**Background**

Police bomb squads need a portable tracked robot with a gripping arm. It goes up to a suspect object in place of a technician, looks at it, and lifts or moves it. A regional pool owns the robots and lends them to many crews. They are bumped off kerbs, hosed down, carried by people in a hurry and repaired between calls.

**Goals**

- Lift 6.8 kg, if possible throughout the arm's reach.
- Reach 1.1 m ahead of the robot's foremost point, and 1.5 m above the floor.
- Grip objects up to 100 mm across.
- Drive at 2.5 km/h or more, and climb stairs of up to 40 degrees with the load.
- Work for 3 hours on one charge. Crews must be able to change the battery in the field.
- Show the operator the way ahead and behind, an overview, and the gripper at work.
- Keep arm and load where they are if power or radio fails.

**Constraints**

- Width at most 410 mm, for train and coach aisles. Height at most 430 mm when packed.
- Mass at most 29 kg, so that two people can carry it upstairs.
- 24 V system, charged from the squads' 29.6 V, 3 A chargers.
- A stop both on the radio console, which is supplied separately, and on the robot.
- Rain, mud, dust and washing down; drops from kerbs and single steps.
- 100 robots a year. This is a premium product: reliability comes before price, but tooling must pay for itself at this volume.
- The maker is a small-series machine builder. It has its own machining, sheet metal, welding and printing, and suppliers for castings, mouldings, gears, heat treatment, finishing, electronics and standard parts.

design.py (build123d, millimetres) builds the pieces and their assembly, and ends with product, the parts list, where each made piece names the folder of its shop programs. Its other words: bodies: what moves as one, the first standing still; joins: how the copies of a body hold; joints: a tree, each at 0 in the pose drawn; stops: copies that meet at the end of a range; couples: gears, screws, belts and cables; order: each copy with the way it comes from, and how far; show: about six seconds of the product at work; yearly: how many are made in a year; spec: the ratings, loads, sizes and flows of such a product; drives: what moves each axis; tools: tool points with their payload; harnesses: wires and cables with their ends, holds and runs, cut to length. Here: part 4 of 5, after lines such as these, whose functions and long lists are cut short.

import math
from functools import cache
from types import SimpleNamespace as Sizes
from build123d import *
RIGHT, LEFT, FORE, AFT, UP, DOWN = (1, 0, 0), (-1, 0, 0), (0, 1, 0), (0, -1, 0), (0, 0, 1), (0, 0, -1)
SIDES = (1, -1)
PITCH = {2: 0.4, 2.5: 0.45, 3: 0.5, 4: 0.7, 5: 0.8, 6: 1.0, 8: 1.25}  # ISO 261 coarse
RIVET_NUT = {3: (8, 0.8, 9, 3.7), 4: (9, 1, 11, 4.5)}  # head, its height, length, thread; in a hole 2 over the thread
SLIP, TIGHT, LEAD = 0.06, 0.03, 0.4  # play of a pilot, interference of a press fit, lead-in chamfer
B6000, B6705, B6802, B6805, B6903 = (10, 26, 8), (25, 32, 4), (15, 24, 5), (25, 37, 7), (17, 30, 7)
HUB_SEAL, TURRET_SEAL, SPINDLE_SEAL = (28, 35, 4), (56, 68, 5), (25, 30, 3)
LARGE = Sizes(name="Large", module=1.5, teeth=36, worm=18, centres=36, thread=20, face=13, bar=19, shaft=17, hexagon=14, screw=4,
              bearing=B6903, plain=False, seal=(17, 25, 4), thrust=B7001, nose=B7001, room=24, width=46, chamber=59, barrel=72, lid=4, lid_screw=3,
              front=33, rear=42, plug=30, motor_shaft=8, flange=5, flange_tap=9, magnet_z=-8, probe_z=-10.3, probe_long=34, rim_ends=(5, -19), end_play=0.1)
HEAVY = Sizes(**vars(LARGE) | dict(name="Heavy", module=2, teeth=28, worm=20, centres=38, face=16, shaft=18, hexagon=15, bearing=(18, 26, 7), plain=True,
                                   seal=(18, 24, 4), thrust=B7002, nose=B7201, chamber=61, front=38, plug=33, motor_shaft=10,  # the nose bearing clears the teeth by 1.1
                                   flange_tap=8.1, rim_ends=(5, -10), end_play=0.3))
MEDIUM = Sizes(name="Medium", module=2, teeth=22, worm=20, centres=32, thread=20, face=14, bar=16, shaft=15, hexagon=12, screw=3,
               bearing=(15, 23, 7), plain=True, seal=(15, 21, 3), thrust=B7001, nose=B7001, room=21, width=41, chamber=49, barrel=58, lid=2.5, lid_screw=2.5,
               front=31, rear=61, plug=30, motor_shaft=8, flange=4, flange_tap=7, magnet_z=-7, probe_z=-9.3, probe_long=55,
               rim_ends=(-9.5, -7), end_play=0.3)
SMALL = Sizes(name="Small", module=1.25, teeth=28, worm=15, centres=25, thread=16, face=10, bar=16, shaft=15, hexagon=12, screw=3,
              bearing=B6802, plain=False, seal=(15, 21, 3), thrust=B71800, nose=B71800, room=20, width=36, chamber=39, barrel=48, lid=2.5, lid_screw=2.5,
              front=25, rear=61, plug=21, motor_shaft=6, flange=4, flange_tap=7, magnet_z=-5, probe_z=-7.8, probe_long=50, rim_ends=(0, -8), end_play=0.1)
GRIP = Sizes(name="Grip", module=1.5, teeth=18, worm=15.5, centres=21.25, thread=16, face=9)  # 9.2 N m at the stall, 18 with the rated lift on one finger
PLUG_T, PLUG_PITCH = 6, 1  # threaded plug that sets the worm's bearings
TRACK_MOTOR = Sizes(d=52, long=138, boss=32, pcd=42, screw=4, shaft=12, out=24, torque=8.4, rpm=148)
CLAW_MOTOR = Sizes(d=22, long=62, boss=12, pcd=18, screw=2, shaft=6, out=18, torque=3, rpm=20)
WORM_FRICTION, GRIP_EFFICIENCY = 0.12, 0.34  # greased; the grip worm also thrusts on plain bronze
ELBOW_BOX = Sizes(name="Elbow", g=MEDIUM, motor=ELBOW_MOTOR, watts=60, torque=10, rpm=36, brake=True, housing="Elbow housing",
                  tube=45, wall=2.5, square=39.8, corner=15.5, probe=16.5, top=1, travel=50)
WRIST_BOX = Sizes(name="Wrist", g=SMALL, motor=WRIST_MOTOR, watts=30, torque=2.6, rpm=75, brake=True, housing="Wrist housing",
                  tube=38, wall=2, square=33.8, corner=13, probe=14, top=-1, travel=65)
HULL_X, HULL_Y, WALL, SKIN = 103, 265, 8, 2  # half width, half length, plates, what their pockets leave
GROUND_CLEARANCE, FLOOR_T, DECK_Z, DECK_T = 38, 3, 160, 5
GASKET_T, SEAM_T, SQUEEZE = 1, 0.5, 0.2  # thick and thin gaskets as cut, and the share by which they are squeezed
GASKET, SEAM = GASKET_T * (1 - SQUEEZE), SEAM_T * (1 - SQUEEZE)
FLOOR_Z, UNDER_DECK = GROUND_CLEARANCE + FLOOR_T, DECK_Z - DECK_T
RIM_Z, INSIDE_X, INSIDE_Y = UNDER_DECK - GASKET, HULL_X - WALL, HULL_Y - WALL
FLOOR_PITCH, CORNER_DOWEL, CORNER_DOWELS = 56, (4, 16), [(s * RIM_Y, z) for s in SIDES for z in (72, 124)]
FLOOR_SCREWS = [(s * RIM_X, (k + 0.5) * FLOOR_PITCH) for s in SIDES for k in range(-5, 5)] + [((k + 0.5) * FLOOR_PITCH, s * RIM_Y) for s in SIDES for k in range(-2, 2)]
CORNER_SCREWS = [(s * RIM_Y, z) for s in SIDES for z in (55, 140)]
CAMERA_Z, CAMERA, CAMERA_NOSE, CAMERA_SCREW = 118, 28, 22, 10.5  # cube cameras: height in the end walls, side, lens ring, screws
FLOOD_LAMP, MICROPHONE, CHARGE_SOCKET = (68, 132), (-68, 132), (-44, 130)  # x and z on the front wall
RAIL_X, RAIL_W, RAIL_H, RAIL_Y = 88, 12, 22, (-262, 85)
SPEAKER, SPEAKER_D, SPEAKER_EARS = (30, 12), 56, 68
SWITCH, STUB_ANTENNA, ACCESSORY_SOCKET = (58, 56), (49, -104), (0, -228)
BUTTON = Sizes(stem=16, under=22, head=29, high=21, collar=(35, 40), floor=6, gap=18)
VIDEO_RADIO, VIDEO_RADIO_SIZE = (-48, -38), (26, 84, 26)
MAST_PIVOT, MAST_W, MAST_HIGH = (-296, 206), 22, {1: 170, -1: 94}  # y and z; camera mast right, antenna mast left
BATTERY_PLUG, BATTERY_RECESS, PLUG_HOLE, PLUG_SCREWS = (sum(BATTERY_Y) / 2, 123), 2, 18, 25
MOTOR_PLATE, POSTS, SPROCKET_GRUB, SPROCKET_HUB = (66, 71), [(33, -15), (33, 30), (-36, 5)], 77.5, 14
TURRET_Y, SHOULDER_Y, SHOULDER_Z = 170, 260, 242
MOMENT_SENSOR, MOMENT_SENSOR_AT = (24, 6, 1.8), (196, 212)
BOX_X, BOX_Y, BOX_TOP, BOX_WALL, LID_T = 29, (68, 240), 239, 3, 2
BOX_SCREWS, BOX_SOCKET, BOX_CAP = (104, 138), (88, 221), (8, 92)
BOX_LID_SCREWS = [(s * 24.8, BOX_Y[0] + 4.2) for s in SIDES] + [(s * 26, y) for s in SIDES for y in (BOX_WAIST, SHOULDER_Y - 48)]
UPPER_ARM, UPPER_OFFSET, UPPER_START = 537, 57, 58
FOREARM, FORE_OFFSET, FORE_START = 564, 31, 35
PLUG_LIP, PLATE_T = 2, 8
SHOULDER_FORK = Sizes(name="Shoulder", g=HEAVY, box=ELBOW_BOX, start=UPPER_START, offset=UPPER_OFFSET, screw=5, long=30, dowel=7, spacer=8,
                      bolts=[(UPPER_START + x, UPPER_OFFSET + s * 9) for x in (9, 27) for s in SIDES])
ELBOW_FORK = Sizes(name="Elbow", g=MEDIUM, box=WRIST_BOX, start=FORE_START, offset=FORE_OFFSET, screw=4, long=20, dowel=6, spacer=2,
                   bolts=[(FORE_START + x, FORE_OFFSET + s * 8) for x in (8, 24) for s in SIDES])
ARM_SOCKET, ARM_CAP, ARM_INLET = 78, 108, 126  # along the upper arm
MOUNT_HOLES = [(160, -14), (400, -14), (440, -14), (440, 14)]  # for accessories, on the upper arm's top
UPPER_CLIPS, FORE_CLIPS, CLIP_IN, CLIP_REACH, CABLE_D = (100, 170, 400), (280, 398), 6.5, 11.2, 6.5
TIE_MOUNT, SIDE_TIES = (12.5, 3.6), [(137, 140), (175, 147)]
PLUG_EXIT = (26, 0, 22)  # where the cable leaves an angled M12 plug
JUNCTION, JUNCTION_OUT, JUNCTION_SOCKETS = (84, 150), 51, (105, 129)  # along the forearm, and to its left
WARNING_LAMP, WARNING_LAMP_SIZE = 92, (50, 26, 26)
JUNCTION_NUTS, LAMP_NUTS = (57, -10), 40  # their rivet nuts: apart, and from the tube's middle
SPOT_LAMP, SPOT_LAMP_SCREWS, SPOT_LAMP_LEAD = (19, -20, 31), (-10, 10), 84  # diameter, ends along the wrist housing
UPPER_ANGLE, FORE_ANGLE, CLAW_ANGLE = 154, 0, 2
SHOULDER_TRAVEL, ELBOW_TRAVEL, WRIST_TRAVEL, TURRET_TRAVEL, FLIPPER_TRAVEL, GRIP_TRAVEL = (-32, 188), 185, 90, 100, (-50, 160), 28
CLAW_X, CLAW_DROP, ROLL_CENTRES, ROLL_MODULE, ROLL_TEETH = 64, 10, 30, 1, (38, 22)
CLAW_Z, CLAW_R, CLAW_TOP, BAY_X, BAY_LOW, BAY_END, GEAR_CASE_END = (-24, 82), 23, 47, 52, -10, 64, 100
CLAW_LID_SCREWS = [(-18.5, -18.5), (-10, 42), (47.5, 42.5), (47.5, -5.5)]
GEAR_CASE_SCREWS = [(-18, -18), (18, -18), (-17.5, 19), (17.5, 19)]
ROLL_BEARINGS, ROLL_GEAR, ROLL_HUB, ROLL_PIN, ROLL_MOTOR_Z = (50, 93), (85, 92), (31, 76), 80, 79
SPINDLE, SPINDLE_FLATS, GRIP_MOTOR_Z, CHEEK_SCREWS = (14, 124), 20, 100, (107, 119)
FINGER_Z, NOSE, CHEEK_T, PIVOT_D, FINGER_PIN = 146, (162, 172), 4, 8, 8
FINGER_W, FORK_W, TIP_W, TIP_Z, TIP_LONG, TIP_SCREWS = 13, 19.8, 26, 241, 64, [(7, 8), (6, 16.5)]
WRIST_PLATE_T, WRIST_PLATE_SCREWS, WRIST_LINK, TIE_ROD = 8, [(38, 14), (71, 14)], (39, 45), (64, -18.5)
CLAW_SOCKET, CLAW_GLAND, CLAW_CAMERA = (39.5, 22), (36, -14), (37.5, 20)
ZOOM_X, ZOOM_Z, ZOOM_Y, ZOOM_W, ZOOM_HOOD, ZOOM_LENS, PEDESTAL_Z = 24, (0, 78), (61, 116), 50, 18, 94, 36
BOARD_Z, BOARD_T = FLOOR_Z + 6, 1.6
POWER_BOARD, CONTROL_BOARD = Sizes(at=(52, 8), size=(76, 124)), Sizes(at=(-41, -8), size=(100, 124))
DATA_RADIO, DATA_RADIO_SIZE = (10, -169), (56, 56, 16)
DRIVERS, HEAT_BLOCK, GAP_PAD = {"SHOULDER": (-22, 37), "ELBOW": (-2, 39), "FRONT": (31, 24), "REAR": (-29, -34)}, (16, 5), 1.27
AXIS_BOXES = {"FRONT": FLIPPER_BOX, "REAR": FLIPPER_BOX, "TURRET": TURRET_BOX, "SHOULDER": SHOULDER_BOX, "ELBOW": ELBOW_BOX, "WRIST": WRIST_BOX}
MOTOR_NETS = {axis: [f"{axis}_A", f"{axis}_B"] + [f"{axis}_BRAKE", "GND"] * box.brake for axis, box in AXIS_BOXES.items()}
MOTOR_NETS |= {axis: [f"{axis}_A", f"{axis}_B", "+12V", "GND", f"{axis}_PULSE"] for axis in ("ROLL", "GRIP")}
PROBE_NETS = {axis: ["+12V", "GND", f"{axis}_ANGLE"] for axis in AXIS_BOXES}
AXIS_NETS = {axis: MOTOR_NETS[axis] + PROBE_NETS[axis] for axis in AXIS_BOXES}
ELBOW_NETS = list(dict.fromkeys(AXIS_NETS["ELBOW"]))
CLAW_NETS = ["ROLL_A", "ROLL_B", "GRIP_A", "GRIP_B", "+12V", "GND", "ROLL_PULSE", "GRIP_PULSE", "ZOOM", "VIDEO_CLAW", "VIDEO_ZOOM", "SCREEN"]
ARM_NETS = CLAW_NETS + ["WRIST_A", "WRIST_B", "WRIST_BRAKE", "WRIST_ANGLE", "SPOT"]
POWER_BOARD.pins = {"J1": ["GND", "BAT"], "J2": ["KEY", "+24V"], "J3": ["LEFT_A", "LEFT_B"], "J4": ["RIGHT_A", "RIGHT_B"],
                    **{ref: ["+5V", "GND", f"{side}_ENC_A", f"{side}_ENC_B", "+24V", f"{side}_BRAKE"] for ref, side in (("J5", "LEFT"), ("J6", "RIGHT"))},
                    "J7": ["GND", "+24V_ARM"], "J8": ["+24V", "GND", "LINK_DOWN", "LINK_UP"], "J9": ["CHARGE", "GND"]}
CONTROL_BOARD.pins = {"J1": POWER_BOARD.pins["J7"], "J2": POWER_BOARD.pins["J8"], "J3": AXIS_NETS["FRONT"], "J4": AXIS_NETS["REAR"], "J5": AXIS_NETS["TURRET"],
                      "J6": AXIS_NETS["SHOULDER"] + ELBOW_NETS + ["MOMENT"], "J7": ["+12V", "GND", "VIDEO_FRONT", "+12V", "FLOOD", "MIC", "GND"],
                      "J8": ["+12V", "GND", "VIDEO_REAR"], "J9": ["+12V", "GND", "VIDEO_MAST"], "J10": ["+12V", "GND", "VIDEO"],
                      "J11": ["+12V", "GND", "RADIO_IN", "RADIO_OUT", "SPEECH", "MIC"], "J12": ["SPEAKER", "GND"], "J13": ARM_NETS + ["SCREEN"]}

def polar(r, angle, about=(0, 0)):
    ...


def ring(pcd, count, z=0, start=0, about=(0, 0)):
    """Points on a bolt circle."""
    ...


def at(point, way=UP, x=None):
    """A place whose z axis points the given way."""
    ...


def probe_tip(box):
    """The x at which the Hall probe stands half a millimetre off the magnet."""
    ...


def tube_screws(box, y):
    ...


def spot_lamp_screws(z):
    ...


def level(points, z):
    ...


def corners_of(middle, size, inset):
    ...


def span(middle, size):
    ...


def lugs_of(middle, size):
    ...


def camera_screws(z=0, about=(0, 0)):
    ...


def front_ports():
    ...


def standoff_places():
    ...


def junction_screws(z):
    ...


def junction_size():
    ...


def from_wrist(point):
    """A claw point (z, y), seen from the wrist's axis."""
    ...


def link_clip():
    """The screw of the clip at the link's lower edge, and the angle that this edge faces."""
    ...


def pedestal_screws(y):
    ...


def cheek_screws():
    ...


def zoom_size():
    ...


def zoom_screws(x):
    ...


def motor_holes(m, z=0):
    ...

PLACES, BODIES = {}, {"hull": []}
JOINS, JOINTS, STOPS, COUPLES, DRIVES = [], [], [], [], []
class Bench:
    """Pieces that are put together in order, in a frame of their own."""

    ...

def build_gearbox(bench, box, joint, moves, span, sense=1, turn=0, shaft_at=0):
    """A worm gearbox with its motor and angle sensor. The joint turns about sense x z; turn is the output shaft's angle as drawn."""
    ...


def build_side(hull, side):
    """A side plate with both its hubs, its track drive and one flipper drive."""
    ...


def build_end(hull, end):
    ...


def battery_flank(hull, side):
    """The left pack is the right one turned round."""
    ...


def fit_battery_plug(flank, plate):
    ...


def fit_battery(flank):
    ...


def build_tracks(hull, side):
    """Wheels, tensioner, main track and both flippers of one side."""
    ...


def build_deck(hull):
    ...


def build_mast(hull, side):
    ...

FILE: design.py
def fit_clip(bench, point, up, out, tube=None):
    """A P-clip screwed down at point, its loop toward out; on a tube it stands on a rivet nut."""
    frame = bench.within(at(point, up, out) * Pos(0, 0, RIVET_NUT[4][1] if tube else 0))
    if tube:
        bench.rivet_nuts(4, [point], up, tube)
    name = frame.put("Cable clip", way=UP, travel=15)
    frame.screws("Button", 4, 12 if tube else 6, [(0, 0, 1.2)], UP)
    return {"by": name, "at": frame.point((CLIP_REACH, 0, -CABLE_D / 2)), "along": frame.way(FORE)}


def fit_lid(bench, name, screws, travel=15):
    bench.gasket(name, Location(), UP, travel)
    bench.put(f"{name} lid", Pos(0, 0, SEAM), UP, travel)
    bench.screws("Button", 3, 8, level(screws, SEAM + LID_T), UP)


def fit_side_plates(bench, fork):
    half = fork.box.tube / 2
    inside, outside = half + fork.spacer, half + fork.spacer + PLATE_T
    for s in SIDES:
        way = (0, 0, s)
        bench.put(f"{fork.name} spacer", Pos(0, 0, min(s * half, s * inside)), way, 20)
        bench.put(f"{fork.name} plate", Pos(0, 0, min(s * inside, s * outside)), way, 20)
        bench.put(f"{fork.name} dowel", [at(p, way) for p in level(fork.bolts, s * fork.box.square / 2)], way, 25)
        bench.screws("Button", fork.screw, fork.long, level(fork.bolts, s * outside), way)
        bench.screws("Cap", 4, 10, [(-(fork.g.hexagon - SLIP) / 2 - 10, 0, s * (inside + outside) / 2)], LEFT)


def build_upper_arm(bench):
    half, link = ELBOW_BOX.tube / 2, bench.aside()
    tube = link.put("Upper tube")
    gearbox = link.aside(Pos(UPPER_ARM, UPPER_OFFSET + MEDIUM.centres, 0))
    opening = FORE_ANGLE - UPPER_ANGLE + 180
    UNITS["elbow"] = build_gearbox(gearbox, ELBOW_BOX, "elbow", "forearm", (-opening, ELBOW_TRAVEL - opening), -1, UPPER_ANGLE - FORE_ANGLE)
    link.take("elbow gearbox", gearbox, RIGHT, 180)
    UNITS["elbow screws"] = link.screws("Button", 4, 10, [(UPPER_ARM + x, y, z) for x, y, z in tube_screws(ELBOW_BOX, UPPER_OFFSET + half)], FORE)
    UNITS["arm socket"] = link.put("Socket 6-way", at((ARM_INLET, UPPER_OFFSET, -half), DOWN), DOWN, 15)
    link.put("Upper plug", way=LEFT, travel=45)
    link.put("Accessory socket", at((ARM_SOCKET, UPPER_OFFSET + half, 0), FORE), FORE, 15)
    link.screws("Button", 5, 16, [(ARM_SOCKET, UPPER_OFFSET + half + 3, 0)], FORE)
    link.put("Blanking cap", at((ARM_CAP, UPPER_OFFSET + half, 0), FORE), FORE, 15, join=(tube, "snap"))
    link.rivet_nuts(4, [(x, UPPER_OFFSET + half, z) for x, z in MOUNT_HOLES], FORE, tube)
    link.screws("Button", 4, 12, [(x, UPPER_OFFSET + half + RIVET_NUT[4][1], z) for x, z in MOUNT_HOLES], FORE)
    UNITS["upper clips"] = [fit_clip(link, (x, UPPER_OFFSET + half, half - CLIP_IN), FORE, UP, tube) for x in UPPER_CLIPS]
    bench.take("upper arm", link, FORE, 60)
    for s in SIDES:
        bench.put("Shoulder washer", at((0, 0, s * (half + SHOULDER_FORK.spacer)), (0, 0, -s)), (0, 0, s), 25)
    fit_side_plates(bench, SHOULDER_FORK)


def build_forearm(bench):
    half, link = WRIST_BOX.tube / 2, bench.aside()
    tube = link.put("Forearm tube")
    gearbox = link.aside(at((FOREARM, FORE_OFFSET - SMALL.centres, 0), DOWN, RIGHT))
    bend = CLAW_ANGLE - FORE_ANGLE
    UNITS["wrist"] = build_gearbox(gearbox, WRIST_BOX, "wrist", "claw", (-WRIST_TRAVEL - bend, WRIST_TRAVEL - bend), -1, -bend)
    gearbox.put("Spot lamp", way=DOWN, travel=20)
    gearbox.screws("Button", 3, 8, spot_lamp_screws(-SMALL.width / 2 - 3), DOWN)
    for point in ((FOREARM - SPOT_LAMP_LEAD, FORE_OFFSET + 12, half), (WARNING_LAMP, FORE_OFFSET, half)):
        link.put("Lead grommet", Pos(*point), UP, 10, join=(tube, "press"))
    link.put("Junction grommet", at((sum(JUNCTION) / 2, FORE_OFFSET, -half), DOWN), DOWN, 10, join=(tube, "press"))
    link.rivet_nuts(3, [(x, FORE_OFFSET, half) for x in span(WARNING_LAMP, LAMP_NUTS)], UP, tube)
    link.rivet_nuts(3, junction_screws(-half), DOWN, tube)
    link.gasket("Lamp", Pos(WARNING_LAMP, FORE_OFFSET, half), UP, thick=GASKET_T)
    link.gasket("Forearm", Pos(sum(JUNCTION) / 2, FORE_OFFSET, -half - GASKET), DOWN, thick=GASKET_T)
    link.put("Warning lamp", Pos(WARNING_LAMP, FORE_OFFSET, half + GASKET), UP, 15)
    link.screws("Cap", 3, 35, [(x, FORE_OFFSET, half + GASKET + WARNING_LAMP_SIZE[2]) for x in span(WARNING_LAMP, LAMP_NUTS)], UP)
    link.put("Junction box", way=DOWN, travel=15)
    link.screws("Cap", 3, 40, junction_screws(-JUNCTION_OUT), DOWN)
    UNITS["junction sockets"] = [link.put(name, at((x, FORE_OFFSET, -JUNCTION_OUT), DOWN), DOWN, 15) for name, x in zip(("Socket 17-way", "Socket 12-way"), JUNCTION_SOCKETS)]
    link.take("wrist gearbox", gearbox, RIGHT, 160)
    link.screws("Button", 4, 10, [(FOREARM + x, y, z) for x, y, z in tube_screws(WRIST_BOX, FORE_OFFSET + half)], FORE)
    lid = link.within(at((sum(JUNCTION) / 2, FORE_OFFSET + half - LID_T, -(half + GASKET + JUNCTION_OUT) / 2), FORE))
    fit_lid(lid, "Junction", corners_of((0, 0), junction_size(), 4.5))
    UNITS["fore clips"] = [fit_clip(link, (x, FORE_OFFSET + half, half - CLIP_IN), FORE, UP, tube) for x in FORE_CLIPS]
    link.put("Forearm plug", way=LEFT, travel=40)
    bench.take("forearm", link, FORE, 60)
    fit_side_plates(bench, ELBOW_FORK)


def build_gripper(head):
    """The spindle with its motor, worm and fingers."""
    spindle = head.put("Spindle")
    motor, shaft = head.copy("Claw motor", Pos(0, 0, GRIP_MOTOR_Z) * Rot(0, 0, 90)), head.copy("Claw motor shaft", Pos(0, 0, GRIP_MOTOR_Z) * Rot(0, 0, 90), "grip worm")
    head.step([motor, shaft], DOWN, 110)
    head.screws("Cap", 2, 20, ring(CLAW_MOTOR.pcd, 2, SPINDLE[1] - 8, 90), UP)
    head.put("Claw bush", Pos(0, 0, SPINDLE[1]), UP, 15, join=(spindle, "press"))
    worm = head.put("Grip worm", Pos(0, 0, FINGER_Z) * Rot(0, 0, 90), UP, 30, "grip worm")
    head.put("Grip shroud", at((0, 0, 0), LEFT, UP), UP, 50)
    head.put("Nose bearing", way=UP, travel=15)
    head.hinge("grip worm", "grip worm")
    wheels = []
    for s, name in zip(SIDES, ("grip", "lower finger")):
        finger = head.aside(at((0, 0, 0), (-s, 0, 0), UP), name)
        link = finger.put("Finger")
        wheels.append(finger.put("Finger wheel", Pos(FINGER_Z, GRIP.centres, 0) * Rot(0, 0, -90 if s > 0 else 0), LEFT, 40))
        pin = finger.put("Finger pin", Pos(FINGER_Z + FINGER_PIN, GRIP.centres, -9), UP, 25, join=(link, "press"))
        JOINS.append([pin, wheels[-1], "press"])
        tip = finger.put("Finger tip", Pos(TIP_Z, 0, 0), RIGHT, 25)
        finger.put("Finger pad", Pos(TIP_Z, 0, 0), AFT, 10, join=(tip, "glue"))
        finger.within(Pos(TIP_Z, 0, 0)).screws("Button", 3, 25, level(TIP_SCREWS, TIP_W / 2), UP)
        finger.put("Finger pivot", Pos(FINGER_Z, GRIP.centres, -SPINDLE_FLATS / 2), UP, 25, head.body)
        head.take(f"{name} unit", finger, (0, s, 0), 30)
        head.hinge(name, name, (0, s * GRIP.centres, FINGER_Z), (-s, 0, 0), (0, GRIP_TRAVEL))
    for s in SIDES:
        cheek = head.within(at((0, 0, 0), (s, 0, 0), UP))
        cheek.put("Cheek", Pos(0, 0, SPINDLE_FLATS / 2), UP, 15)
        cheek.screws("Button", 4, 8, level(cheek_screws(), SPINDLE_FLATS / 2 + CHEEK_T), UP)
    COUPLES.append({"follows": "grip worm", "drive": "grip", "ratio": -GRIP.teeth, "between": [worm, wheels[0]]})
    COUPLES.append({"follows": "lower finger", "drive": "grip worm", "ratio": -1 / GRIP.teeth, "between": [wheels[1], worm]})
    rated = CLAW_MOTOR.torque * GRIP.teeth * GRIP_EFFICIENCY / 2
    # Each grip ends in a stall, so the claw's drivers limit both its motors to their rated current
    DRIVES.append({"joint": "grip", "by": [motor, shaft], "rated": round(rated, 1), "peak": round(rated, 1), "speed": round(6 * CLAW_MOTOR.rpm / GRIP.teeth, 1)})
    UNITS["grip motor"] = motor
    return spindle


def build_claw(wrist):
    claw = wrist.aside(at((0, -CLAW_DROP, -CLAW_X), RIGHT, DOWN))
    body = claw.put("Claw body")
    roll = claw.within(Pos(0, ROLL_CENTRES, 0))
    spin = Rot(0, 0, 180 / ROLL_TEETH[1])
    motor, shaft = roll.copy("Claw motor", Pos(0, 0, ROLL_MOTOR_Z)), roll.copy("Claw motor shaft", Pos(0, 0, ROLL_MOTOR_Z) * spin, "roll pinion")
    roll.step([motor, shaft], DOWN, 130)
    roll.screws("Cap", 2, 6, motor_holes(CLAW_MOTOR, CLAW_Z[1]), UP)
    pinion = roll.put("Roll pinion", spin, UP, 20, "roll pinion")
    claw.hinge("claw roll", "gripper")
    roll.hinge("roll pinion", "roll pinion")

    head = claw.aside(body="gripper")
    spindle = build_gripper(head)
    front = claw.aside()
    case = front.put("Roll gear case")
    front.seal(SPINDLE_SEAL, at((0, 0, GEAR_CASE_END), DOWN), UP, case, 10)
    front.bearing(B6705, Pos(0, 0, ROLL_BEARINGS[1]), DOWN, case, "gripper", 20, spindle)
    front.put("Claw bush", at((0, ROLL_CENTRES, ROLL_BEARINGS[1]), DOWN), DOWN, 20, join=(case, "press"))
    head.take("roll gear case", front, DOWN, 100)
    gear = head.put("Roll gear", way=DOWN, travel=90, join=(spindle, "glue"))  # retaining compound over its whole bore: 0.3 MPa at the rated torque
    for s in SIDES:
        head.put("Roll gear pin", at((s * (ROLL_HUB[0] / 2 - 0.2), 0, ROLL_PIN), (-s, 0, 0)), (s, 0, 0), 15, join=(gear, "press"))
    head.put("Spindle sleeve", Pos(0, 0, ROLL_BEARINGS[0] + B6705[2]), DOWN, 80)
    head.bearing(B6705, Pos(0, 0, ROLL_BEARINGS[0]), DOWN, body, "gripper", 50, spindle, "claw")
    rotor = head.copy("Slip ring rotor", Pos(0, 0, SPINDLE[0]))
    head.step([head.copy("Slip ring", Pos(0, 0, SPINDLE[0]), "claw"), rotor], DOWN, 15)
    JOINS.append([rotor, spindle, "press"])
    claw.take("gripper", head, UP, 100)
    claw.screws("Cap", 3, 25, level(GEAR_CASE_SCREWS, GEAR_CASE_END), UP)
    claw.screws("Set", 4, 10, [(0, -21, 4)], AFT)
    ratio = ROLL_TEETH[0] / ROLL_TEETH[1]
    rated = round(0.93 * CLAW_MOTOR.torque * ratio, 1)
    COUPLES.append({"follows": "roll pinion", "drive": "claw roll", "ratio": -ratio, "between": [pinion, gear]})
    DRIVES.append({"joint": "claw roll", "by": [motor, shaft], "rated": rated, "peak": rated, "speed": round(6 * CLAW_MOTOR.rpm / ratio)})

    claw.gasket("Camera", Pos(*CLAW_CAMERA, BAY_END), UP)
    UNITS["roll motor"], UNITS["claw camera"] = motor, claw.put("Camera", Pos(*CLAW_CAMERA, BAY_END + SEAM), path=[claw.way((0, 0, 3)), claw.way((40, 0, 0))])
    claw.screws("Cap", 3, 35, camera_screws(BAY_END + SEAM + CAMERA, CLAW_CAMERA), UP)
    UNITS["claw socket"] = claw.put("Socket 12-way", at((CLAW_SOCKET[0], BAY_LOW, CLAW_SOCKET[1]), AFT), AFT, 20)
    UNITS["bay gland"] = claw.put("Cable gland", at((CLAW_GLAND[0], CLAW_TOP, CLAW_GLAND[1]), FORE), FORE, 15)
    claw.put("Pedestal", at((ZOOM_X, CLAW_TOP, PEDESTAL_Z), FORE), FORE, 20)
    housing = claw.put("Zoom housing", way=FORE, travel=20)
    claw.screws("Countersunk", 4, 25, pedestal_screws(ZOOM_Y[0] + 4), FORE)
    claw.put("Zoom window", Pos(ZOOM_X, ZOOM_LENS, ZOOM_Z[1] + 2), UP, 25, join=(housing, "glue"))
    claw.put("Zoom camera", way=FORE, travel=50)
    claw.screws("Button", 3, 8, zoom_screws(ZOOM_X + ZOOM_W / 2), RIGHT)
    UNITS["zoom gland"] = claw.put("Cable gland", at((ZOOM_X, ZOOM_Y[1] - 14, ZOOM_Z[0]), DOWN), DOWN, 15)
    lid = claw.within(at((ZOOM_X, ZOOM_Y[1], sum(ZOOM_Z) / 2), FORE))
    fit_lid(lid, "Zoom", corners_of((0, 0), zoom_size(), 4))
    claw.gasket("Claw", Pos(0, 0, CLAW_Z[0] - SEAM), DOWN)
    claw.put("Claw lid", Pos(0, 0, CLAW_Z[0] - SEAM - LID_T), DOWN, 15)
    claw.screws("Button", 3, 8, level(CLAW_LID_SCREWS, CLAW_Z[0] - SEAM - LID_T), DOWN)

    side, face = Bench("claw", wrist.frame, claw.steps), CLAW_R - CLAW_X
    side.put("Wrist plate", Pos(0, 0, face), UP, 15)
    side.screws("Button", 5, 16, level(map(from_wrist, WRIST_PLATE_SCREWS), face + WRIST_PLATE_T), UP)
    side.put("Tie rod", Pos(*from_wrist(TIE_ROD), face), UP, 15)
    wrist.put("Claw spacer", Pos(0, 0, face + WRIST_PLATE_T), DOWN, 30)
    wrist.take("claw", claw, DOWN, 110)
    wrist.put("Link spacer", at((0, 0, WRIST_LINK[0]), DOWN), UP, 35)
    wrist.put("Wrist link", Pos(0, 0, WRIST_LINK[0]), UP, 15)
    wrist.screws("Button", 4, 16, [(*from_wrist(TIE_ROD), WRIST_LINK[1])], UP)
    wrist.screws("Set", 4, 10, [(-(SMALL.hexagon - SLIP) / 2 - 10, 0, z) for z in (face + WRIST_PLATE_T / 2, sum(WRIST_LINK) / 2)], LEFT)
    point, edge = link_clip()
    UNITS["link clip"] = fit_clip(wrist, (*point, WRIST_LINK[1]), UP, (*polar(1, edge), 0))
    return claw


def fit_plug(socket, body, heading):
    """An angled plug, its cable toward heading."""
    piece, number = socket.rsplit("-", 1)
    face = Plane(PLACES[piece][int(number) - 1])
    PLUGS[socket] = HULL.put(piece.replace("Socket", "Plug"), at(face.origin, face.z_dir, tuple(heading)), tuple(face.z_dir), 15, body)


UNITS, PLUGS = {}, {}
HULL = Bench("hull")
HULL.take("right side", build_side(HULL, 1))
HULL.take("left side", build_side(HULL, -1), LEFT, 420)
for each in SIDES:
    build_end(HULL, each)
for each in SIDES:
    HULL.put("Corner dowel", [at((each * HULL_X, y, z), (-each, 0, 0)) for y, z in CORNER_DOWELS], (each, 0, 0), 20, join=(f"{'Right' if each > 0 else 'Left'} side plate-1", "press"))
    HULL.screws("Button", 4, 16, [(each * HULL_X, y, z) for y, z in CORNER_SCREWS], (each, 0, 0))
HULL.put("Floor", Pos(0, 0, GROUND_CLEARANCE), DOWN, 20)
HULL.screws("Countersunk", 3, 10, level(FLOOR_SCREWS, GROUND_CLEARANCE), DOWN)
HULL.put("Standoff", [Pos(*p, FLOOR_Z) for p in standoff_places()], UP, 125)
for x, y in DRIVERS.values():
    under = HULL.within(Pos(*CONTROL_BOARD.at, FLOOR_Z) * Pos(x, y))
    under.put("Gap pad", Pos(0, 0, HEAT_BLOCK[1]), UP, 120, join=(under.put("Heat block", way=UP, travel=120, join=("Floor-1", "glue")), "glue"))
HULL.put("Power board", Pos(*POWER_BOARD.at, BOARD_Z), UP, 120)
HULL.put("Control board", Pos(*CONTROL_BOARD.at, BOARD_Z), UP, 120)
HULL.screws("Button", 3, 6, level(standoff_places(), BOARD_Z + BOARD_T), UP)
HULL.put("Data radio", Pos(*DATA_RADIO, FLOOR_Z), UP, 120)

HULL.screws("Button", 3, 6, level(lugs_of(DATA_RADIO, DATA_RADIO_SIZE), FLOOR_Z + 3), UP)
UNITS["side tie"], UNITS["charge tie"] = HULL.put("Tie mount", [at((-INSIDE_X, *p), RIGHT, DOWN) for p in SIDE_TIES], RIGHT, 20, join=("Left side plate-1", "glue"))
for each in SIDES:
    UNITS["open hull"] = fit_battery_plug(battery_flank(HULL, each), f"{'Right' if each > 0 else 'Left'} side plate-1")
build_deck(HULL)
for each in SIDES:
    build_mast(HULL, each)
    build_tracks(HULL, each)
fit_lid(HULL.within(Pos(0, 0, BOX_TOP), "turret"), "Turret", BOX_LID_SCREWS, 50)
HULL.put("Blanking cap", Pos(*BOX_CAP, BOX_TOP + SEAM + LID_T), UP, 20, "turret", ("Turret lid-1", "snap"))

UPPER = HULL.within(at((0, SHOULDER_Y, SHOULDER_Z), LEFT, (0, *polar(1, UPPER_ANGLE))), "upper arm")
FOREARM_LINK = HULL.within(at(UPPER.point((UPPER_ARM, UPPER_OFFSET + MEDIUM.centres, 0)), RIGHT, (0, *polar(1, FORE_ANGLE))), "forearm")
WRIST = HULL.within(at(FOREARM_LINK.point((FOREARM, FORE_OFFSET - SMALL.centres, 0)), RIGHT, (0, *polar(1, CLAW_ANGLE))), "claw")
build_upper_arm(UPPER)
build_forearm(FOREARM_LINK)
CLAW = build_claw(WRIST)
for each, socket in zip(SIDES, UNITS["junction sockets"]):
    fit_plug(UNITS["box socket", each], "turret", FORE)
    fit_plug(socket, "forearm", FOREARM_LINK.way((-each, 0, 0)))
fit_plug(UNITS["arm socket"], "upper arm", UPPER.way((*polar(1, 195), 0)))  # toward the shoulder's axis, so that its loop stays clear of the wheel
fit_plug(UNITS["claw socket"], "claw", CLAW.way((-1, 0, 0.3)))
for each in SIDES:
    fit_battery(battery_flank(HULL, each))


# ---------------------------------------------------------------- Wiring
# Rails: BAT 24 V 30 A from the two packs in series through F1; +24V_DRIVE behind relay K1, which the main switch, the console's stop button
#   or a lost radio link opens. K1 closes once 68 ohms have precharged that rail, and a rail that stays up after it opens tells a welded contact.
#   The main switch is a second cut-off: all logic hangs on it alone, and without logic every bridge is off and every brake shut.
#   +24V_ARM 15 A to the control board; +24V 3 A (main switch) for track brakes and converters; +12V 2 A for cameras, radios,
#   lamps, angle probes and the claw's encoders; +5V 2 A on each board for logic and track encoders. CHARGE comes in through a diode and a 5 A fuse.
# Track motors: two BTN8982 and a 12 A fuse each, with encoder input and brake transistor, on the power board; harnesses "... track", "... encoder".
# Flipper motors: a DRV8874 each; turret motor: a DRV8871; their probes on analogue inputs; a harness each.
# Shoulder: a DRV8874, by "Turret", which also takes the moment sensor to an analogue input. Elbow: a DRV8874, by "Turret", "Elbow cable", "Upper arm" and "Elbow drive".
# Wrist, roll and grip: a DRV8871 each, by "Turret", "Arm cable" and "Forearm", then "Wrist drive", or "Forearm outlet", "Claw cable" and "Claw".
#   Roll and grip count their motors' pulses: the grip from its shut jaws, the roll from where the operator levels it. Pulses that stop tell a grip.
# Five cameras go through the video switch to the video radio; the claw's two run in screened cores and return by these screens (SCREEN).
# Speaker and microphone go to the data radio. ZOOM is the serial line that sets the zoom camera.
# The M12 sockets come with loose leads, which get their splices and crimp housings outside the tube or box once the socket is screwed in.
# No lead of the deck is tied to the hull: the deck lifts 130 mm, and a hand unplugs them.

# Free lengths between ends and holds, in the order of each harness's runs
LENGTHS = {
    "Battery lead": [70, 100, 140], "Charge lead": [295, 105], "Arm feed": [38], "Link": [29], "Right track": [140], "Right encoder": [155], "Left track": [53], "Left encoder": [50],
    "Front flippers drive": [145, 165, 80], "Rear flippers drive": [85, 80, 80], "Turret drive": [220, 215, 75],
    "Front wall": [150, 125, 140, 80, 120], "Rear camera": [65, 140], "Data radio": [65, 70], "Stub antenna": [240], "Main switch": [230],
    "Speaker": [260], "Mast": [240, 320, 125], "Video radio": [250, 90], "Video antenna": [285, 70], "Turret": [60, 32, 260, 260, 62, 115, 85, 65, 68, 85],
    "Elbow cable": [272], "Upper arm": [90], "Elbow drive": [270, 39, 160], "Arm cable": [305, 71, 232, 255], "Forearm": [136, 330, 65, 60],
    "Forearm outlet": [135], "Warning lamp": [110], "Wrist drive": [44, 45, 160, 215],
    "Claw cable": [195, 120, 280, 175], "Claw": [85, 50, 53, 80, 75], "Zoom camera": [35, 33, 95, 32], "Grip motor": [45],
}
HARNESSES = []
SIGNAL, COLOURS = "AWG26 PTFE", {"GND": "black", "BAT": "red", "+": "red", "_A": "brown", "_B": "blue", "VIDEO": "yellow"}
AMPS = {axis: round(box.watts / 24, 2) for axis, box in AXIS_BOXES.items()} | {"ROLL": 0.45, "GRIP": 0.45, "LEFT": 8, "RIGHT": 8}


def colour(net):
    return next((name for key, name in COLOURS.items() if net.startswith(key) or net.endswith(key)), "white")


def amps(net):
    return AMPS.get(net[:-2], 0.3 if net in ("+5V", "+12V", "+24V", "GND", "SCREEN") else 0.1 if "BRAKE" in net else 0.05)


def gauge(net):
    return "AWG20 PTFE" if amps(net) > 3 else "AWG22 PTFE" if amps(net) > 2 else SIGNAL


def wires(nets, a, b, size=None, current=None):
    """One wire for each net, between two ends given as (name, its nets, the pin before the first)."""
    pin = lambda net, name, order=nets, skip=0: f"{name}.{order.index(net) + 1 + skip}"
    return [[net, pin(net, *a), pin(net, *b), f"{size or gauge(net)} {colour(net)}", current or amps(net)] for net in nets]


def cable(kind, d, a, b, nets=()):
    return {"kind": kind, "d": d, "from": a, "to": b, **({"cores": [[net, str(k), str(k), colour(net), amps(net)] for k, net in enumerate(nets, 1)]} if nets else {})}


def harness(name, after, ends, runs, wires=(), cables=(), **holds):
    lengths = iter(LENGTHS.get(name, ()))
    via = lambda run: [item for stop in run[:-1] for item in ([stop, next(lengths, 0)] if isinstance(stop, str) else [stop])] + run[-1:]
    runs = [{**run, "via": via(run["via"])} if isinstance(run, dict) else via(run) for run in runs]
    HARNESSES.append({"name": name, **({"after": after} if after else {}), "ends": ends, "holds": holds, "runs": runs, "wires": list(wires), "cables": list(cables)})


def on_board(board, ref, **words):
    return {"board": f"{board} board-1", "ref": ref, "keyed": "numbered sleeve and cut length", **words}


def lead(bench, copy, point, out, row, pitch=1.6):
    return {"on": copy, "by": "lead", "at": bench.point(point), "out": bench.way(out), "row": bench.way(row), "pitch": pitch}


def branch(bench, point, along):
    return {"at": bench.point(point), "along": bench.way(along)}


def strip(bench, point, along):
    return {"by": "strip", "body": bench.body, **branch(bench, point, along)}


def placed(copy):
    piece, number = copy.rsplit("-", 1)
    return Bench(None, PLACES[piece][int(number) - 1])


def gland(copy):
    return {"by": copy, **branch(placed(copy), (0, 0, 5), UP)}


def tie(copy, bundle):
    return {"tie": copy, **branch(placed(copy), (0, 0, TIE_MOUNT[1] + bundle / 2), FORE)}


def socket_leads(copy, nets):
    socket, pins = placed(copy), ring(6.4, min(len(nets), 9), -6) + ring(3, max(len(nets) - 9, 0), -6)
    return {"on": copy, "by": "lead", "at": socket.point((0, 0, -6)), "out": socket.way(DOWN), "pins": {str(k): socket.point(p) for k, p in enumerate(pins, 1)}}


def splices(bench, point, along, row):
    return {"by": "splice", "body": bench.body, "row": bench.way(row), "pitch": 1.6, **branch(bench, point, along)}


def header(bench, copy, kind, point, out, row):
    """A unit's own socket."""
    return {"on": copy, "by": kind, "at": bench.point(point), "out": bench.way(out), "row": bench.way(row)}


def inline_pair(bench, kind, point, out, row, mates):
    """The two halves of a plug pair that lies in a tube or bay, crimped on after threading; the first one's wires leave along out."""
    return [{"by": kind, "body": bench.body, "at": bench.point(point), "out": bench.way(Vector(out) * s), "row": bench.way(row), "mates": mate, "fitted_in_place": True} for s, mate in zip(SIDES, mates)]


def plug(socket):
    frame, ways = placed(PLUGS[socket]), socket.split()[1].split("-")[0]
    return {"on": socket, "drawn": PLUGS[socket], "by": f"M12 {'power ' * (ways == '6')}{ways}", "at": frame.point(PLUG_EXIT), "out": frame.way(RIGHT)}


def motor_end(unit):
    return -unit.box.g.rear - unit.box.g.flange - unit.box.motor.long


def axis_ends(unit):
    box = unit.box
    return {"motor": lead(unit.along, unit.motor, (0, 0, motor_end(unit)), DOWN, FORE, 2),
            "probe": lead(unit.along, unit.probe, (box.probe, box.g.probe_z, probe_tip(box) - box.g.probe_long), DOWN, FORE, 1)}


def axis_wires(axis, end):
    """From a plug that has the motor's pins first, then the probe's."""
    return wires(MOTOR_NETS[axis], [end], ["motor"]) + wires(PROBE_NETS[axis], (end, PROBE_NETS[axis], len(MOTOR_NETS[axis])), ["probe"])


def beside_motor(unit):
    """Where the probe's wires pass the motor's end."""
    return unit.along.point((*polar(unit.box.motor.d / 2 + 2.5, -25), motor_end(unit) + 4))


def on_motor(bench, copy, motor, angle, z, bundle):
    """A long tie round a motor's can."""
    return {"tie": copy, **branch(bench, (*polar((motor.d - 1 + bundle) / 2, angle), z), UP)}


def camera_nets(name):
    return ["+12V", "SCREEN" if f"VIDEO_{name}" in CLAW_NETS else "GND", f"VIDEO_{name}"]


def plain(nets):
    return [net for net in nets if not net.startswith(("VIDEO", "SCREEN"))]


def video_cores(a, b, views=("CLAW", "ZOOM")):
    """A micro-coax for each camera, between two ends given as (name, its nets)."""
    return [{**cable("75 ohm micro-coax", 1.2, a[0], b[0]), "cores": [[net, str(a[1].index(net) + 1), str(b[1].index(net) + 1), f"{colour(net)} 0.08 mm2", amps(net)] for net in (f"VIDEO_{view}", "SCREEN")]}
            for view in views]


def wire_hull():
    power, control, open_hull = POWER_BOARD.pins, CONTROL_BOARD.pins, UNITS["open hull"]
    packs = {name: lead(HULL, f"Battery plug-{k}", (s * (HULL_X - SKIN - 8), *BATTERY_PLUG), (-s, 0, 0), (0, s, 0), 7.2) | {"by": "solder"}
             for k, s, name in ((1, 1, "right"), (2, -1, "left"))}
    harness("Battery lead", open_hull, {"a": on_board("Power", "J1"), **packs}, [["a", "y"], ["y", "right"], ["y", "left"]],
            [[net, a, b, f"AWG12 silicone {colour(net)}", 25] for net, a, b in (("BAT", "a.2", "right.2"), ("MID", "right.1", "left.2"), ("GND", "left.1", "a.1"))],
            y=branch(HULL, (25, -5, 112), RIGHT))
    harness("Charge lead", open_hull, {"a": on_board("Power", "J9"), "b": socket_leads(UNITS["charge socket"], power["J9"])},
            [["a", (0, 25, 135), (-70, 60, 140), "t", "b"]], wires(power["J9"], "a", "b", "AWG22 PTFE", 3), t=tie(UNITS["charge tie"], 2))
    for name, a, b, size, current in (("Arm feed", "J7", "J1", "AWG16 silicone", 9), ("Link", "J8", "J2", "AWG24 PTFE", 1.3)):
        harness(name, open_hull, {"a": on_board("Power", a), "b": on_board("Control", b)}, [["a", "b"]], wires(power[a], "a", "b", size, current))
    for side, name, refs in ((1, "Right", ("J4", "J6")), (-1, "Left", ("J3", "J5"))):
        unit = UNITS["track", side]
        for what, ref, back, size, pitch in (("track", refs[0], 32, "AWG16 silicone", 4), ("encoder", refs[1], 13, SIGNAL, 1.1)):
            end = lead(unit.bench, unit.motor, (*polar(TRACK_MOTOR.d / 2 - 0.5, 55), MOTOR_PLATE[0] - TRACK_MOTOR.long + back), (*polar(1, 55), 0), UP, pitch)
            harness(f"{name} {what}", open_hull, {"a": on_board("Power", ref), "b": end}, [["a", "b"]], wires(power[ref], "a", "b", size))
    for joint, axis, ref, way in (("front flippers", "FRONT", "J3", [(15, 32, 112)]), ("rear flippers", "REAR", "J4", []), ("turret", "TURRET", "J5", [])):
        unit = UNITS[joint]
        harness(f"{joint.capitalize()} drive", open_hull, {"a": on_board("Control", ref), **axis_ends(unit)}, [["a", *way, "motor"], ["a", *way, "t", "probe"]],
                axis_wires(axis, "a"), t=on_motor(unit.along, unit.motor, unit.box.motor, -20, motor_end(unit) + 14, 1.8))
    harness("Front wall", open_hull, {"a": on_board("Control", "J7"), "camera": lead(HULL, UNITS["camera", 1], (0, INSIDE_Y - SEAM - CAMERA, CAMERA_Z), AFT, UP),
                                      "lamp": {"on": "Flood lamp-1", "by": "JST GH 2", "at": (FLOOD_LAMP[0], HULL_Y, FLOOD_LAMP[1]), "out": AFT, "row": UP, "after": "Flood lamp-1"},
                                      "mic": lead(HULL, "Microphone-1", (MICROPHONE[0], HULL_Y - 14, MICROPHONE[1]), AFT, UP)},
            [["a", (-75, 90, 125), "t"], ["t", "mic"], ["t", (-68, 225, 146), "wall"], ["wall", (-14, 238, 140), (-4, 218, 128), "camera"], ["wall", (45, 253, 138), "lamp"]],
            wires(camera_nets("FRONT"), "a", ["camera"]) + wires(["+12V", "FLOOD"], ("a", control["J7"][3:], 3), ["lamp"]) + wires(["MIC", "GND"], ("a", control["J7"][5:], 5), ["mic"]),
            t=tie(UNITS["side tie"], 2.8), wall=tie(UNITS["wall tie"], 2.4))
    over_motor = lambda x, bundle: {"by": "tape", "on": UNITS["track", 1].motor, **branch(UNITS["track", 1].bench, (0, (TRACK_MOTOR.d - 1 + bundle) / 2, x), RIGHT)}
    harness("Rear camera", open_hull, {"a": on_board("Control", "J8"), "b": lead(HULL, UNITS["camera", -1], (0, CAMERA + SEAM - INSIDE_Y, CAMERA_Z), FORE, RIGHT)},
            [["a", "t", "b"]], wires(control["J8"], "a", "b"), t=over_motor(-28, 1.8))
    radio = HULL.within(Pos(*DATA_RADIO, FLOOR_Z + DATA_RADIO_SIZE[2]))
    aerial = {"on": "Data radio-1", "by": "SMA", "at": radio.point((18, 0, 0)), "out": UP}
    harness("Data radio", open_hull, {"a": on_board("Control", "J11"), "b": lead(radio, "Data radio-1", (-15, 18, 0), UP, RIGHT)}, [["a", "t", "b"]],
            wires(control["J11"], "a", "b"), t=over_motor(-12, 2.6))
    harness("Stub antenna", open_hull, {"a": aerial, "b": lead(HULL, "Stub antenna-1", (*STUB_ANTENNA, DECK_Z - 10), DOWN, RIGHT)}, [["a", "b"]], cables=[cable("coax RG178", 1.8, "a", "b")])
    harness("Main switch", open_hull, {"a": on_board("Power", "J2"), "b": lead(HULL, "Main switch-1", (*SWITCH, DECK_Z - 22), DOWN, RIGHT, 3)}, [["a", "b"]], wires(power["J2"], "a", "b", "AWG20 PTFE", 1.6))
    harness("Speaker", open_hull, {"a": on_board("Control", "J12"), "b": lead(HULL, "Speaker-1", (*SPEAKER, DECK_Z), DOWN, RIGHT)}, [["a", "b"]], wires(control["J12"], "a", "b"))

    foot, top = MAST_PIVOT[1] + 50, {side: HULL.within(Pos(side * RAIL_X, MAST_PIVOT[0], MAST_PIVOT[1] + MAST_HIGH[side])) for side in SIDES}
    on_mast = lambda side, bundle: {"tie": UNITS["mast", side], "at": (side * (RAIL_X - (RAIL_W + bundle) / 2), MAST_PIVOT[0] + 1.5 - MAST_W / 2, foot), "along": UP}
    harness("Mast", None, {"a": on_board("Control", "J9", after=open_hull, fitted_in_place=True), "b": lead(top[1], "Mast camera-1", (-13, 0, 0), DOWN, FORE)},
            [["a", "g", (72, -90, 198), (70, -200, 182), (68, -275, 180), (69, -300, 205), "t", "b"]], cables=[cable("3x0.14 cable", 3.4, "a", "b", control["J9"])], g=gland(UNITS["mast gland"]), t=on_mast(1, 3.4))
    video = HULL.within(Pos(VIDEO_RADIO[0], VIDEO_RADIO[1] - VIDEO_RADIO_SIZE[1] / 2, DECK_Z))
    harness("Video radio", open_hull, {"a": on_board("Control", "J10", fitted_in_place=True), "b": lead(video, "Video radio-1", (5, 0, 20), AFT, RIGHT)},
            [["a", (-40, -80, 120), (-38, -120, 138), "g", (-52, -118, 198), "b"]], cables=[cable("3x0.14 cable", 3.4, "a", "b", control["J10"])], g=gland(UNITS["radio gland"]))
    harness("Video antenna", None, {"a": lead(video, "Video radio-1", (-7, 0, 12), AFT, RIGHT), "b": lead(top[-1], "Whip antenna-1", (6, 0, 10), RIGHT, FORE)},
            [["a", (-75, -120, 168), (-71, -220, 172), (-70, -275, 180), (-70, -298, 205), "t", "b"]],
            cables=[cable("coax RG178", 1.8, "a", "b")], t=on_mast(-1, 1.8))


def wire_arm():
    left, right = (UNITS["box socket", s] for s in (-1, 1))
    plugs = {name: on_board("Control", ref, after=UNITS["open hull"], fitted_in_place=True) for name, ref in (("a", "J6"), ("b", "J13"))}
    power, probe, moment = ["+12V", "GND"], PROBE_NETS["SHOULDER"], ["+12V", "GND", "MOMENT"]
    sensor = lead(HULL, "Moment sensor-1", (MOMENT_SENSOR[2] / 2 - HEAVY.width / 2, MOMENT_SENSOR_AT[0] - MOMENT_SENSOR[0] / 2, MOMENT_SENSOR_AT[1]), AFT, UP, 1.2)
    from_board = ("a", probe, len(MOTOR_NETS["SHOULDER"]))
    harness("Turret", "@turret gearbox", {**plugs, **axis_ends(UNITS["shoulder"]), "left": socket_leads(left, ARM_NETS), "right": socket_leads(right, ELBOW_NETS),
                                          "s": splices(Bench("turret"), (-11, 130, 231), FORE, RIGHT), "sensor": sensor},
            [["a", "y"], ["b", "y"], {"via": ["y", (25, 30, 125), (0, 70, 140), (20, 105, 108), (40, 136, 90), "low"], "cover": "braid"},
             {"via": ["low", (22, TURRET_Y + 24, 64), (4, TURRET_Y + 10, 54), (0, TURRET_Y, 76), (0, TURRET_Y, 167), (-9, TURRET_Y - 10, 181), (-19, 140, 188), "high"], "cover": "braid"},
             ["high", (-14, 82, 193), (-3, 80, 202), "motor"], ["high", (-8, 78, 215), (-8, 106, 232), "s"], ["s", "probe"], ["s", (-19, 160, 221), "sensor"],
             ["high", (-12, 90, 197), (-6, 88, 213), "left"], ["high", (-12, 80, 196), (6, 84, 214), "right"]],
            wires(MOTOR_NETS["SHOULDER"], "a", ["motor"]) + wires(power, from_board, "s") + wires(power, "s", ["probe"]) + wires(power, "s", ["sensor"])
            + wires(probe[2:], from_board, ("probe", probe)) + wires(moment[2:], ("a", CONTROL_BOARD.pins["J6"]), ("sensor", moment))
            + wires(ELBOW_NETS, ("a", ELBOW_NETS, len(AXIS_NETS["SHOULDER"])), ["right"]) + wires(plain(ARM_NETS), ("b", ARM_NETS), ("left", ARM_NETS)),
            video_cores(("b", ARM_NETS), ("left", ARM_NETS)), y=branch(HULL, (-5, 45, 92), RIGHT), low=tie(UNITS["lid tie"], 6.8), high={**tie(UNITS["turret tie"], 6.8), "after": "@turret base"})
    harness("Elbow cable", None, {"a": plug(right), "b": plug(UNITS["arm socket"])}, [["a", (52, 220, 218), (52, 255, 260), "b"]], cables=[cable("6x0.34 robot cable", 6, "a", "b", ELBOW_NETS)])
    # The elbow's plug is made up at the tube's mouth and pushed in; its two AWG26 grounds share a crimp for AWG22
    supply, drive = inline_pair(UPPER, "Micro-Fit 2x3", (135, UPPER_OFFSET, 12), LEFT, FORE, ("Elbow drive.a", "Upper arm.b"))
    harness("Upper arm", UNITS["arm socket"], {"a": socket_leads(UNITS["arm socket"], ELBOW_NETS), "b": supply}, [["a", UPPER.point((98, UPPER_OFFSET, -2)), "b"]], wires(ELBOW_NETS, "a", "b"))
    harness("Elbow drive", UNITS["arm socket"], {"a": drive, **axis_ends(UNITS["elbow"])},
            [{"via": ["a", "y"], "cover": "braid"}, ["y", "motor"], ["y", beside_motor(UNITS["elbow"]), "probe"]],
            wires(MOTOR_NETS["ELBOW"], ("a", ELBOW_NETS), ["motor"]) + wires(PROBE_NETS["ELBOW"], ("a", ELBOW_NETS), ["probe"]), y=branch(UPPER, (325, UPPER_OFFSET, 0), RIGHT))
    inlet, outlet = UNITS["junction sockets"]
    harness("Arm cable", None, {"a": plug(left), "b": plug(inlet)}, [["a", (-52, 225, 224), (-48, 278, 305), "root", "low", "high", UPPER.point((UPPER_ARM - 5, 85, 50)), "b"]],
            cables=[cable("17x0.14 robot cable, video cores screened", CABLE_D, "a", "b", ARM_NETS)], **dict(zip(("root", "low", "high"), UNITS["upper clips"])))

    arm, half, middle = FOREARM_LINK, WRIST_BOX.tube / 2, sum(JUNCTION) / 2
    hole = lambda x, z: arm.point((FOREARM - SPOT_LAMP_LEAD + x, FORE_OFFSET + 12, z))
    inside = lambda x, y, z: arm.point((x, FORE_OFFSET + y, z))
    # Splices and plugs are made up at the tube's near mouth; the wrist's plug reaches out of the far one, where the gearbox slides in
    wrist, power, source = AXIS_NETS["WRIST"] + ["+12V", "SPOT"], ["+12V", "GND"], ("in", ARM_NETS)
    supply, drive = inline_pair(arm, "Micro-Fit 2x5", (300, FORE_OFFSET, 0), LEFT, UP, ("Wrist drive.a", "Forearm.wrist"))
    to_claw, claw = inline_pair(arm, "Micro-Fit 2x6", (185, FORE_OFFSET, -12), RIGHT, FORE, ("Forearm outlet.a", "Forearm.claw"))
    to_lamp, lamp = inline_pair(arm, "PicoBlade 2", (185, FORE_OFFSET + 11, 13), RIGHT, FORE, ("Warning lamp.a", "Forearm.lamp"))
    harness("Forearm", outlet, {"in": socket_leads(inlet, ARM_NETS), "s": splices(arm, (205, FORE_OFFSET, 6), RIGHT, UP), "wrist": supply, "claw": to_claw, "lamp": to_lamp},
            [{"via": ["in", inside(middle - 2, 2, -half), inside(135, 0, 6), "s"], "cover": "braid"},
             {"via": ["s", inside(265, 12, 11), inside(278, 0, 11), inside(265, -12, 11), inside(240, -12, 0), inside(265, -12, -11), "wrist"], "cover": "braid"},
             ["s", inside(228, 0, -3), "claw"], ["s", inside(225, 7, 10), "lamp"]],
            wires(power, source, ["s"]) + [wire for end, nets in (("wrist", wrist), ("claw", plain(CLAW_NETS)), ("lamp", power)) for k, net in enumerate(nets)
                                           for wire in wires([net], ("s", power) if net in power else source, (end, [net], k))],
            video_cores(source, ("claw", CLAW_NETS)))
    harness("Forearm outlet", outlet, {"a": claw, "b": socket_leads(outlet, CLAW_NETS)}, [["a", inside(135, -10, -2), inside(middle + 2, -2, -half), "b"]],
            wires(plain(CLAW_NETS), "a", "b"), video_cores(("a", CLAW_NETS), ("b", CLAW_NETS)))
    harness("Warning lamp", outlet, {"a": lamp, "b": lead(arm, "Warning lamp-1", (WARNING_LAMP, FORE_OFFSET, half + GASKET), DOWN, FORE)}, [["a", "b"]], wires(power, "a", "b"))
    harness("Wrist drive", "@wrist gearbox", {"a": drive, **axis_ends(UNITS["wrist"]),
                                    "spot": lead(arm, "Spot lamp-1", (FOREARM + SPOT_LAMP[1], FORE_OFFSET + 10, (SMALL.width + SPOT_LAMP[0] + 1) / 2), LEFT, FORE, 1)},
            [{"via": ["a", "y"], "cover": "braid"}, ["y", "motor"], ["y", beside_motor(UNITS["wrist"]), "probe"],
             {"via": ["y", hole(-60, 13), hole(-10, 13.5), hole(0, half - 1), hole(10, half + 5), "spot"], "cover": "sleeve"}],
            axis_wires("WRIST", "a") + wires(wrist[-2:], ("a", wrist[-2:], len(wrist) - 2), ["spot"]), y=branch(arm, (350, FORE_OFFSET, 0), RIGHT))
    harness("Claw cable", None, {"a": plug(outlet), "b": plug(UNITS["claw socket"])},
            [["a", arm.point((195, 62, -30)), arm.point((225, 60, 12)), "rear", "front", arm.point((FOREARM - 70, 20, 75)), "link", WRIST.point((58, -39, 42)), WRIST.point((72, -46, 0)), "b"]],
            cables=[cable("12x0.14 robot cable, video cores screened", 6, "a", "b", CLAW_NETS)], rear=UNITS["fore clips"][0], front=UNITS["fore clips"][1], link=UNITS["link clip"])


def wire_claw():
    open_claw, spliced, zoom_nets = UNITS["claw socket"], ("s", CLAW_NETS), camera_nets("ZOOM") + ["ZOOM"]
    roll = header(CLAW, UNITS["roll motor"], "JST GH 5", (0, ROLL_CENTRES, ROLL_MOTOR_Z - CLAW_MOTOR.long), DOWN, FORE) | {"after": UNITS["roll motor"]}
    camera = header(CLAW, UNITS["claw camera"], "JST GH 3", (*CLAW_CAMERA, BAY_END + SEAM), DOWN, RIGHT) | {"after": UNITS["claw camera"]}
    supply, zoom = inline_pair(CLAW, "PicoBlade 4", (27, 4, 12), UP, RIGHT, ("Zoom camera.a", "Claw.zoom"))
    harness("Claw", open_claw, {"a": socket_leads(open_claw, CLAW_NETS), "s": splices(CLAW, (33, 30, 18), UP, RIGHT), "roll": roll, "camera": camera, "zoom": supply,
                                "grip": header(CLAW, "Slip ring-1", "JST GH 6", (0, 0, SPINDLE[0] - 19), DOWN, FORE)},
            [["a", CLAW.point((41, 12, -8)), "s"], ["s", "camera"], ["s", "zoom"],
             ["s", *map(CLAW.point, ((27, 28, -8), (10, 29, -14))), "roll"], ["s", *map(CLAW.point, ((26, 22, -8), (12, 6, -19))), "grip"]],
            wires(plain(CLAW_NETS), ("a", CLAW_NETS), spliced) + wires(MOTOR_NETS["ROLL"], spliced, ["roll"]) + wires(MOTOR_NETS["GRIP"], spliced, ["grip"])
            + wires(["+12V"], spliced, ["camera"]) + wires(plain(zoom_nets), spliced, ("zoom", zoom_nets)),
            video_cores(("a", CLAW_NETS), spliced) + video_cores(spliced, ("camera", camera_nets("CLAW")), ["CLAW"]) + video_cores(spliced, ("zoom", zoom_nets), ["ZOOM"]))
    block_ = {**lead(CLAW, "Zoom camera-1", (ZOOM_X, ZOOM_Y[1] - 14, 26), DOWN, RIGHT), "after": UNITS["zoom gland"]}
    harness("Zoom camera", open_claw, {"a": zoom, "s": strip(CLAW, (CLAW_GLAND[0], 20, CLAW_GLAND[1]), AFT), "b": block_},
            [["a", "s", "bay", CLAW.point((30, 92, -40)), "box", "b"]], wires(zoom_nets, "a", "s"), [cable("4x0.14 cable", 3.8, "b", "s", zoom_nets)],
            bay=gland(UNITS["bay gland"]), box=gland(UNITS["zoom gland"]))
    grip = header(CLAW, UNITS["grip motor"], "JST GH 5", (0, 0, GRIP_MOTOR_Z - CLAW_MOTOR.long), DOWN, RIGHT) | {"after": UNITS["grip motor"]}
    harness("Grip motor", "Claw bush-1", {"a": lead(CLAW, "Slip ring rotor-1", (0, 0, SPINDLE[0] + 5), UP, RIGHT), "b": grip}, [["a", "b"]], wires(MOTOR_NETS["GRIP"], "a", "b"))


wire_hull()
wire_arm()
wire_claw()


# ---------------------------------------------------------------- Pieces

ALUMINIUM, STRONG_ALUMINIUM, SHEET_ALUMINIUM = "aluminium 6061-T6", "aluminium 7075-T6", "aluminium 5052-H32"
ALLOY_STEEL, GEAR_STEEL, STAINLESS, BRONZE, ACETAL = "alloy steel 42CrMo4", "case-hardening steel 16MnCr5", "stainless steel 303", "phosphor bronze", "acetal (POM)"
WHEEL_BRONZE = "bronze CuAl10"
BLACK, DECK_GREY, ARM_GREY = "#2a2a2c anodised aluminium", "#3c3d3e anodised aluminium", "#5a535e anodised aluminium"
STEEL, TRACK_GREY = "stainless steel", "#464645 rubber"
PANEL_THREAD = {12: 1}  # M12 x 1


def threaded(d, z0, z1, pitch=None):
    return [{"male": True, "d": d, "pitch": pitch or PITCH[d], "from": [0, 0, z0], "to": [0, 0, z1]}]


def tapped(d, points, way, depth, pitch=None):
    return [{"male": False, "d": d, "pitch": pitch or PITCH[d], "from": p, "to": Vector(p) + Vector(way) * depth} for p in points]


def plug_seat(g):
    return tapped(g.plug, [(g.front, -g.centres, 0)], LEFT, PLUG_T + 1, PLUG_PITCH)


def made(folder, material, finish, threads=None):
    return {"folder": folder, "material": material, "finish": finish, **({"threads": threads} if threads else {})}


def bought(name, material, finish, grams=None, **words):
    return {"bought": name, "material": material, "finish": finish, **({"grams": grams} if grams else {}), **words}


def bought_rivet_nut(d, grams):
    _, high, long, thread = RIVET_NUT[d]
    return bought(f"blind rivet nut M{d}, flat head, steel", "zinc steel", "zinc steel", grams, threads=tapped(d, [(0, 0, high - long)], UP, thread))


def motor_name(box):
    return f"planetary gear motor {box.motor.d} mm, 24 V {box.watts} W, {box.rpm} rpm, {box.torque} N m" + ", with 24 V 2 W spring brake" * box.brake


def bought_motor(name, m, grams):
    return bought(name, "steel and zinc", "grey zinc steel", grams, threads=tapped(m.screw, motor_holes(m), DOWN, 2.5 * m.screw))


TRACK_MOTOR_NAME = f"planetary gear motor 52 mm, 24 V 160 W, {TRACK_MOTOR.rpm} rpm, {TRACK_MOTOR.torque} N m, with encoder and spring brake"
CLAW_MOTOR_NAME = f"planetary gear motor 22 mm, 24 V 10 W, {CLAW_MOTOR.rpm} rpm, {CLAW_MOTOR.torque} N m, with Hall pulse encoder"

PIECES = {
    "Right side plate": made("right_side_plate", ALUMINIUM, BLACK),
    "Left side plate": made("left_side_plate", ALUMINIUM, BLACK),
    "Front wall": made("front_wall", ALUMINIUM, BLACK, tapped(12, front_ports(), UP, WALL, 1)),
    "Rear wall": made("rear_wall", ALUMINIUM, BLACK),
    "Floor": made("floor", SHEET_ALUMINIUM, BLACK),
    "Deck gasket": made("deck_gasket", "rubber EPDM", "black rubber"),
    "Hatch gasket": made("hatch_gasket", "foam", "black rubber"),
    "Window gasket": made("window_gasket", "rubber EPDM", "black rubber"),
    "Carrier gasket": made("carrier_gasket", "rubber EPDM", "black rubber"),
    "Camera gasket": made("camera_gasket", "rubber EPDM", "black rubber"),
    "Lamp gasket": made("lamp_gasket", "rubber EPDM", "black rubber"),
    "Forearm gasket": made("forearm_gasket", "rubber EPDM", "black rubber"),
    "Port gasket": made("port_gasket", "rubber EPDM", "black rubber"),
    "Battery gasket": made("battery_gasket", "foam", "black rubber"),
    "Turret gasket": made("turret_gasket", "rubber EPDM", "black rubber"),
    "Claw gasket": made("claw_gasket", "rubber EPDM", "black rubber"),
    "Junction gasket": made("junction_gasket", "rubber EPDM", "black rubber"),
    "Zoom gasket": made("zoom_gasket", "rubber EPDM", "black rubber"),
    "Deck": made("deck", STRONG_ALUMINIUM, DECK_GREY, tapped(BUTTON.stem, [(*SWITCH, 0)], DOWN, DECK_T, 1)),
    "Hatch": made("hatch", SHEET_ALUMINIUM, "aluminium"),
    "Camera window": made("camera_window", "acrylic", "clear"),
    "Rail": made("rail", ALUMINIUM, BLACK),
    "Handle": made("handle", "stainless steel 304", "polished stainless steel"),
    "Handle ferrule": made("handle_ferrule", STAINLESS, "polished stainless steel"),
    "Lamp guard": made("lamp_guard", SHEET_ALUMINIUM, "aluminium"),
    "Mast bracket": made("mast_bracket", STRONG_ALUMINIUM, BLACK),
    "Mast clamp": made("mast_clamp", STRONG_ALUMINIUM, BLACK),
    "Camera mast": made("camera_mast", ALUMINIUM, BLACK),
    "Antenna mast": made("antenna_mast", ALUMINIUM, BLACK),
    "Accessory socket": made("accessory_socket", ALUMINIUM, BLACK),
    "Stop collar": made("stop_collar", ALUMINIUM, "#d9b860 anodised aluminium"),
    "Bearing carrier": made("bearing_carrier", ALUMINIUM, BLACK),
    "Bearing spacer": made("bearing_spacer", ALUMINIUM, "aluminium"),
    "Drive hub": made("drive_hub", STRONG_ALUMINIUM, BLACK),
    "Idler hub": made("idler_hub", STRONG_ALUMINIUM, BLACK),
    "Main wheel": made("main_wheel", ALUMINIUM, BLACK),
    "Flipper wheel": made("flipper_wheel", ALUMINIUM, BLACK),
    "Wheel flange": made("wheel_flange", SHEET_ALUMINIUM, BLACK),
    "Main track": made("main_track", "rubber NR", TRACK_GREY),
    "Flipper track": made("flipper_track", "rubber NR", TRACK_GREY),
    "Flipper shaft": made("flipper_shaft", STRONG_ALUMINIUM, BLACK),
    "Flipper bar": made("flipper_bar", STRONG_ALUMINIUM, BLACK),
    "Tip wheel": made("tip_wheel", ALUMINIUM, BLACK),
    "Tip axle": made("tip_axle", STAINLESS, STEEL),
    "Motor plate": made("motor_plate", ALUMINIUM, "aluminium"),
    "Motor post": made("motor_post", ALUMINIUM, "aluminium"),
    "Tensioner block": made("tensioner_block", ALUMINIUM, BLACK),
    "Tensioner slide": made("tensioner_slide", ALUMINIUM, BLACK),
    "Tensioner shoe": made("tensioner_shoe", ACETAL, "black plastic"),
    "Skid": made("skid", ACETAL, "black plastic"),

    "Hull gear housing": made("hull_gear_housing", ALUMINIUM, BLACK, plug_seat(LARGE)),
    "Shoulder housing": made("shoulder_housing", ALUMINIUM, BLACK, plug_seat(HEAVY)),
    "Elbow housing": made("elbow_housing", STRONG_ALUMINIUM, BLACK, plug_seat(MEDIUM)),
    "Wrist housing": made("wrist_housing", STRONG_ALUMINIUM, BLACK, plug_seat(SMALL)),
    "Large gear lid": made("large_gear_lid", ALUMINIUM, BLACK),
    "Large worm": made("large_worm", GEAR_STEEL, STEEL),
    "Large worm wheel": made("large_worm_wheel", WHEEL_BRONZE, "bronze"),
    "Clutch hub": made("clutch_hub", STRONG_ALUMINIUM, BLACK),
    "Heavy gear lid": made("heavy_gear_lid", ALUMINIUM, BLACK),
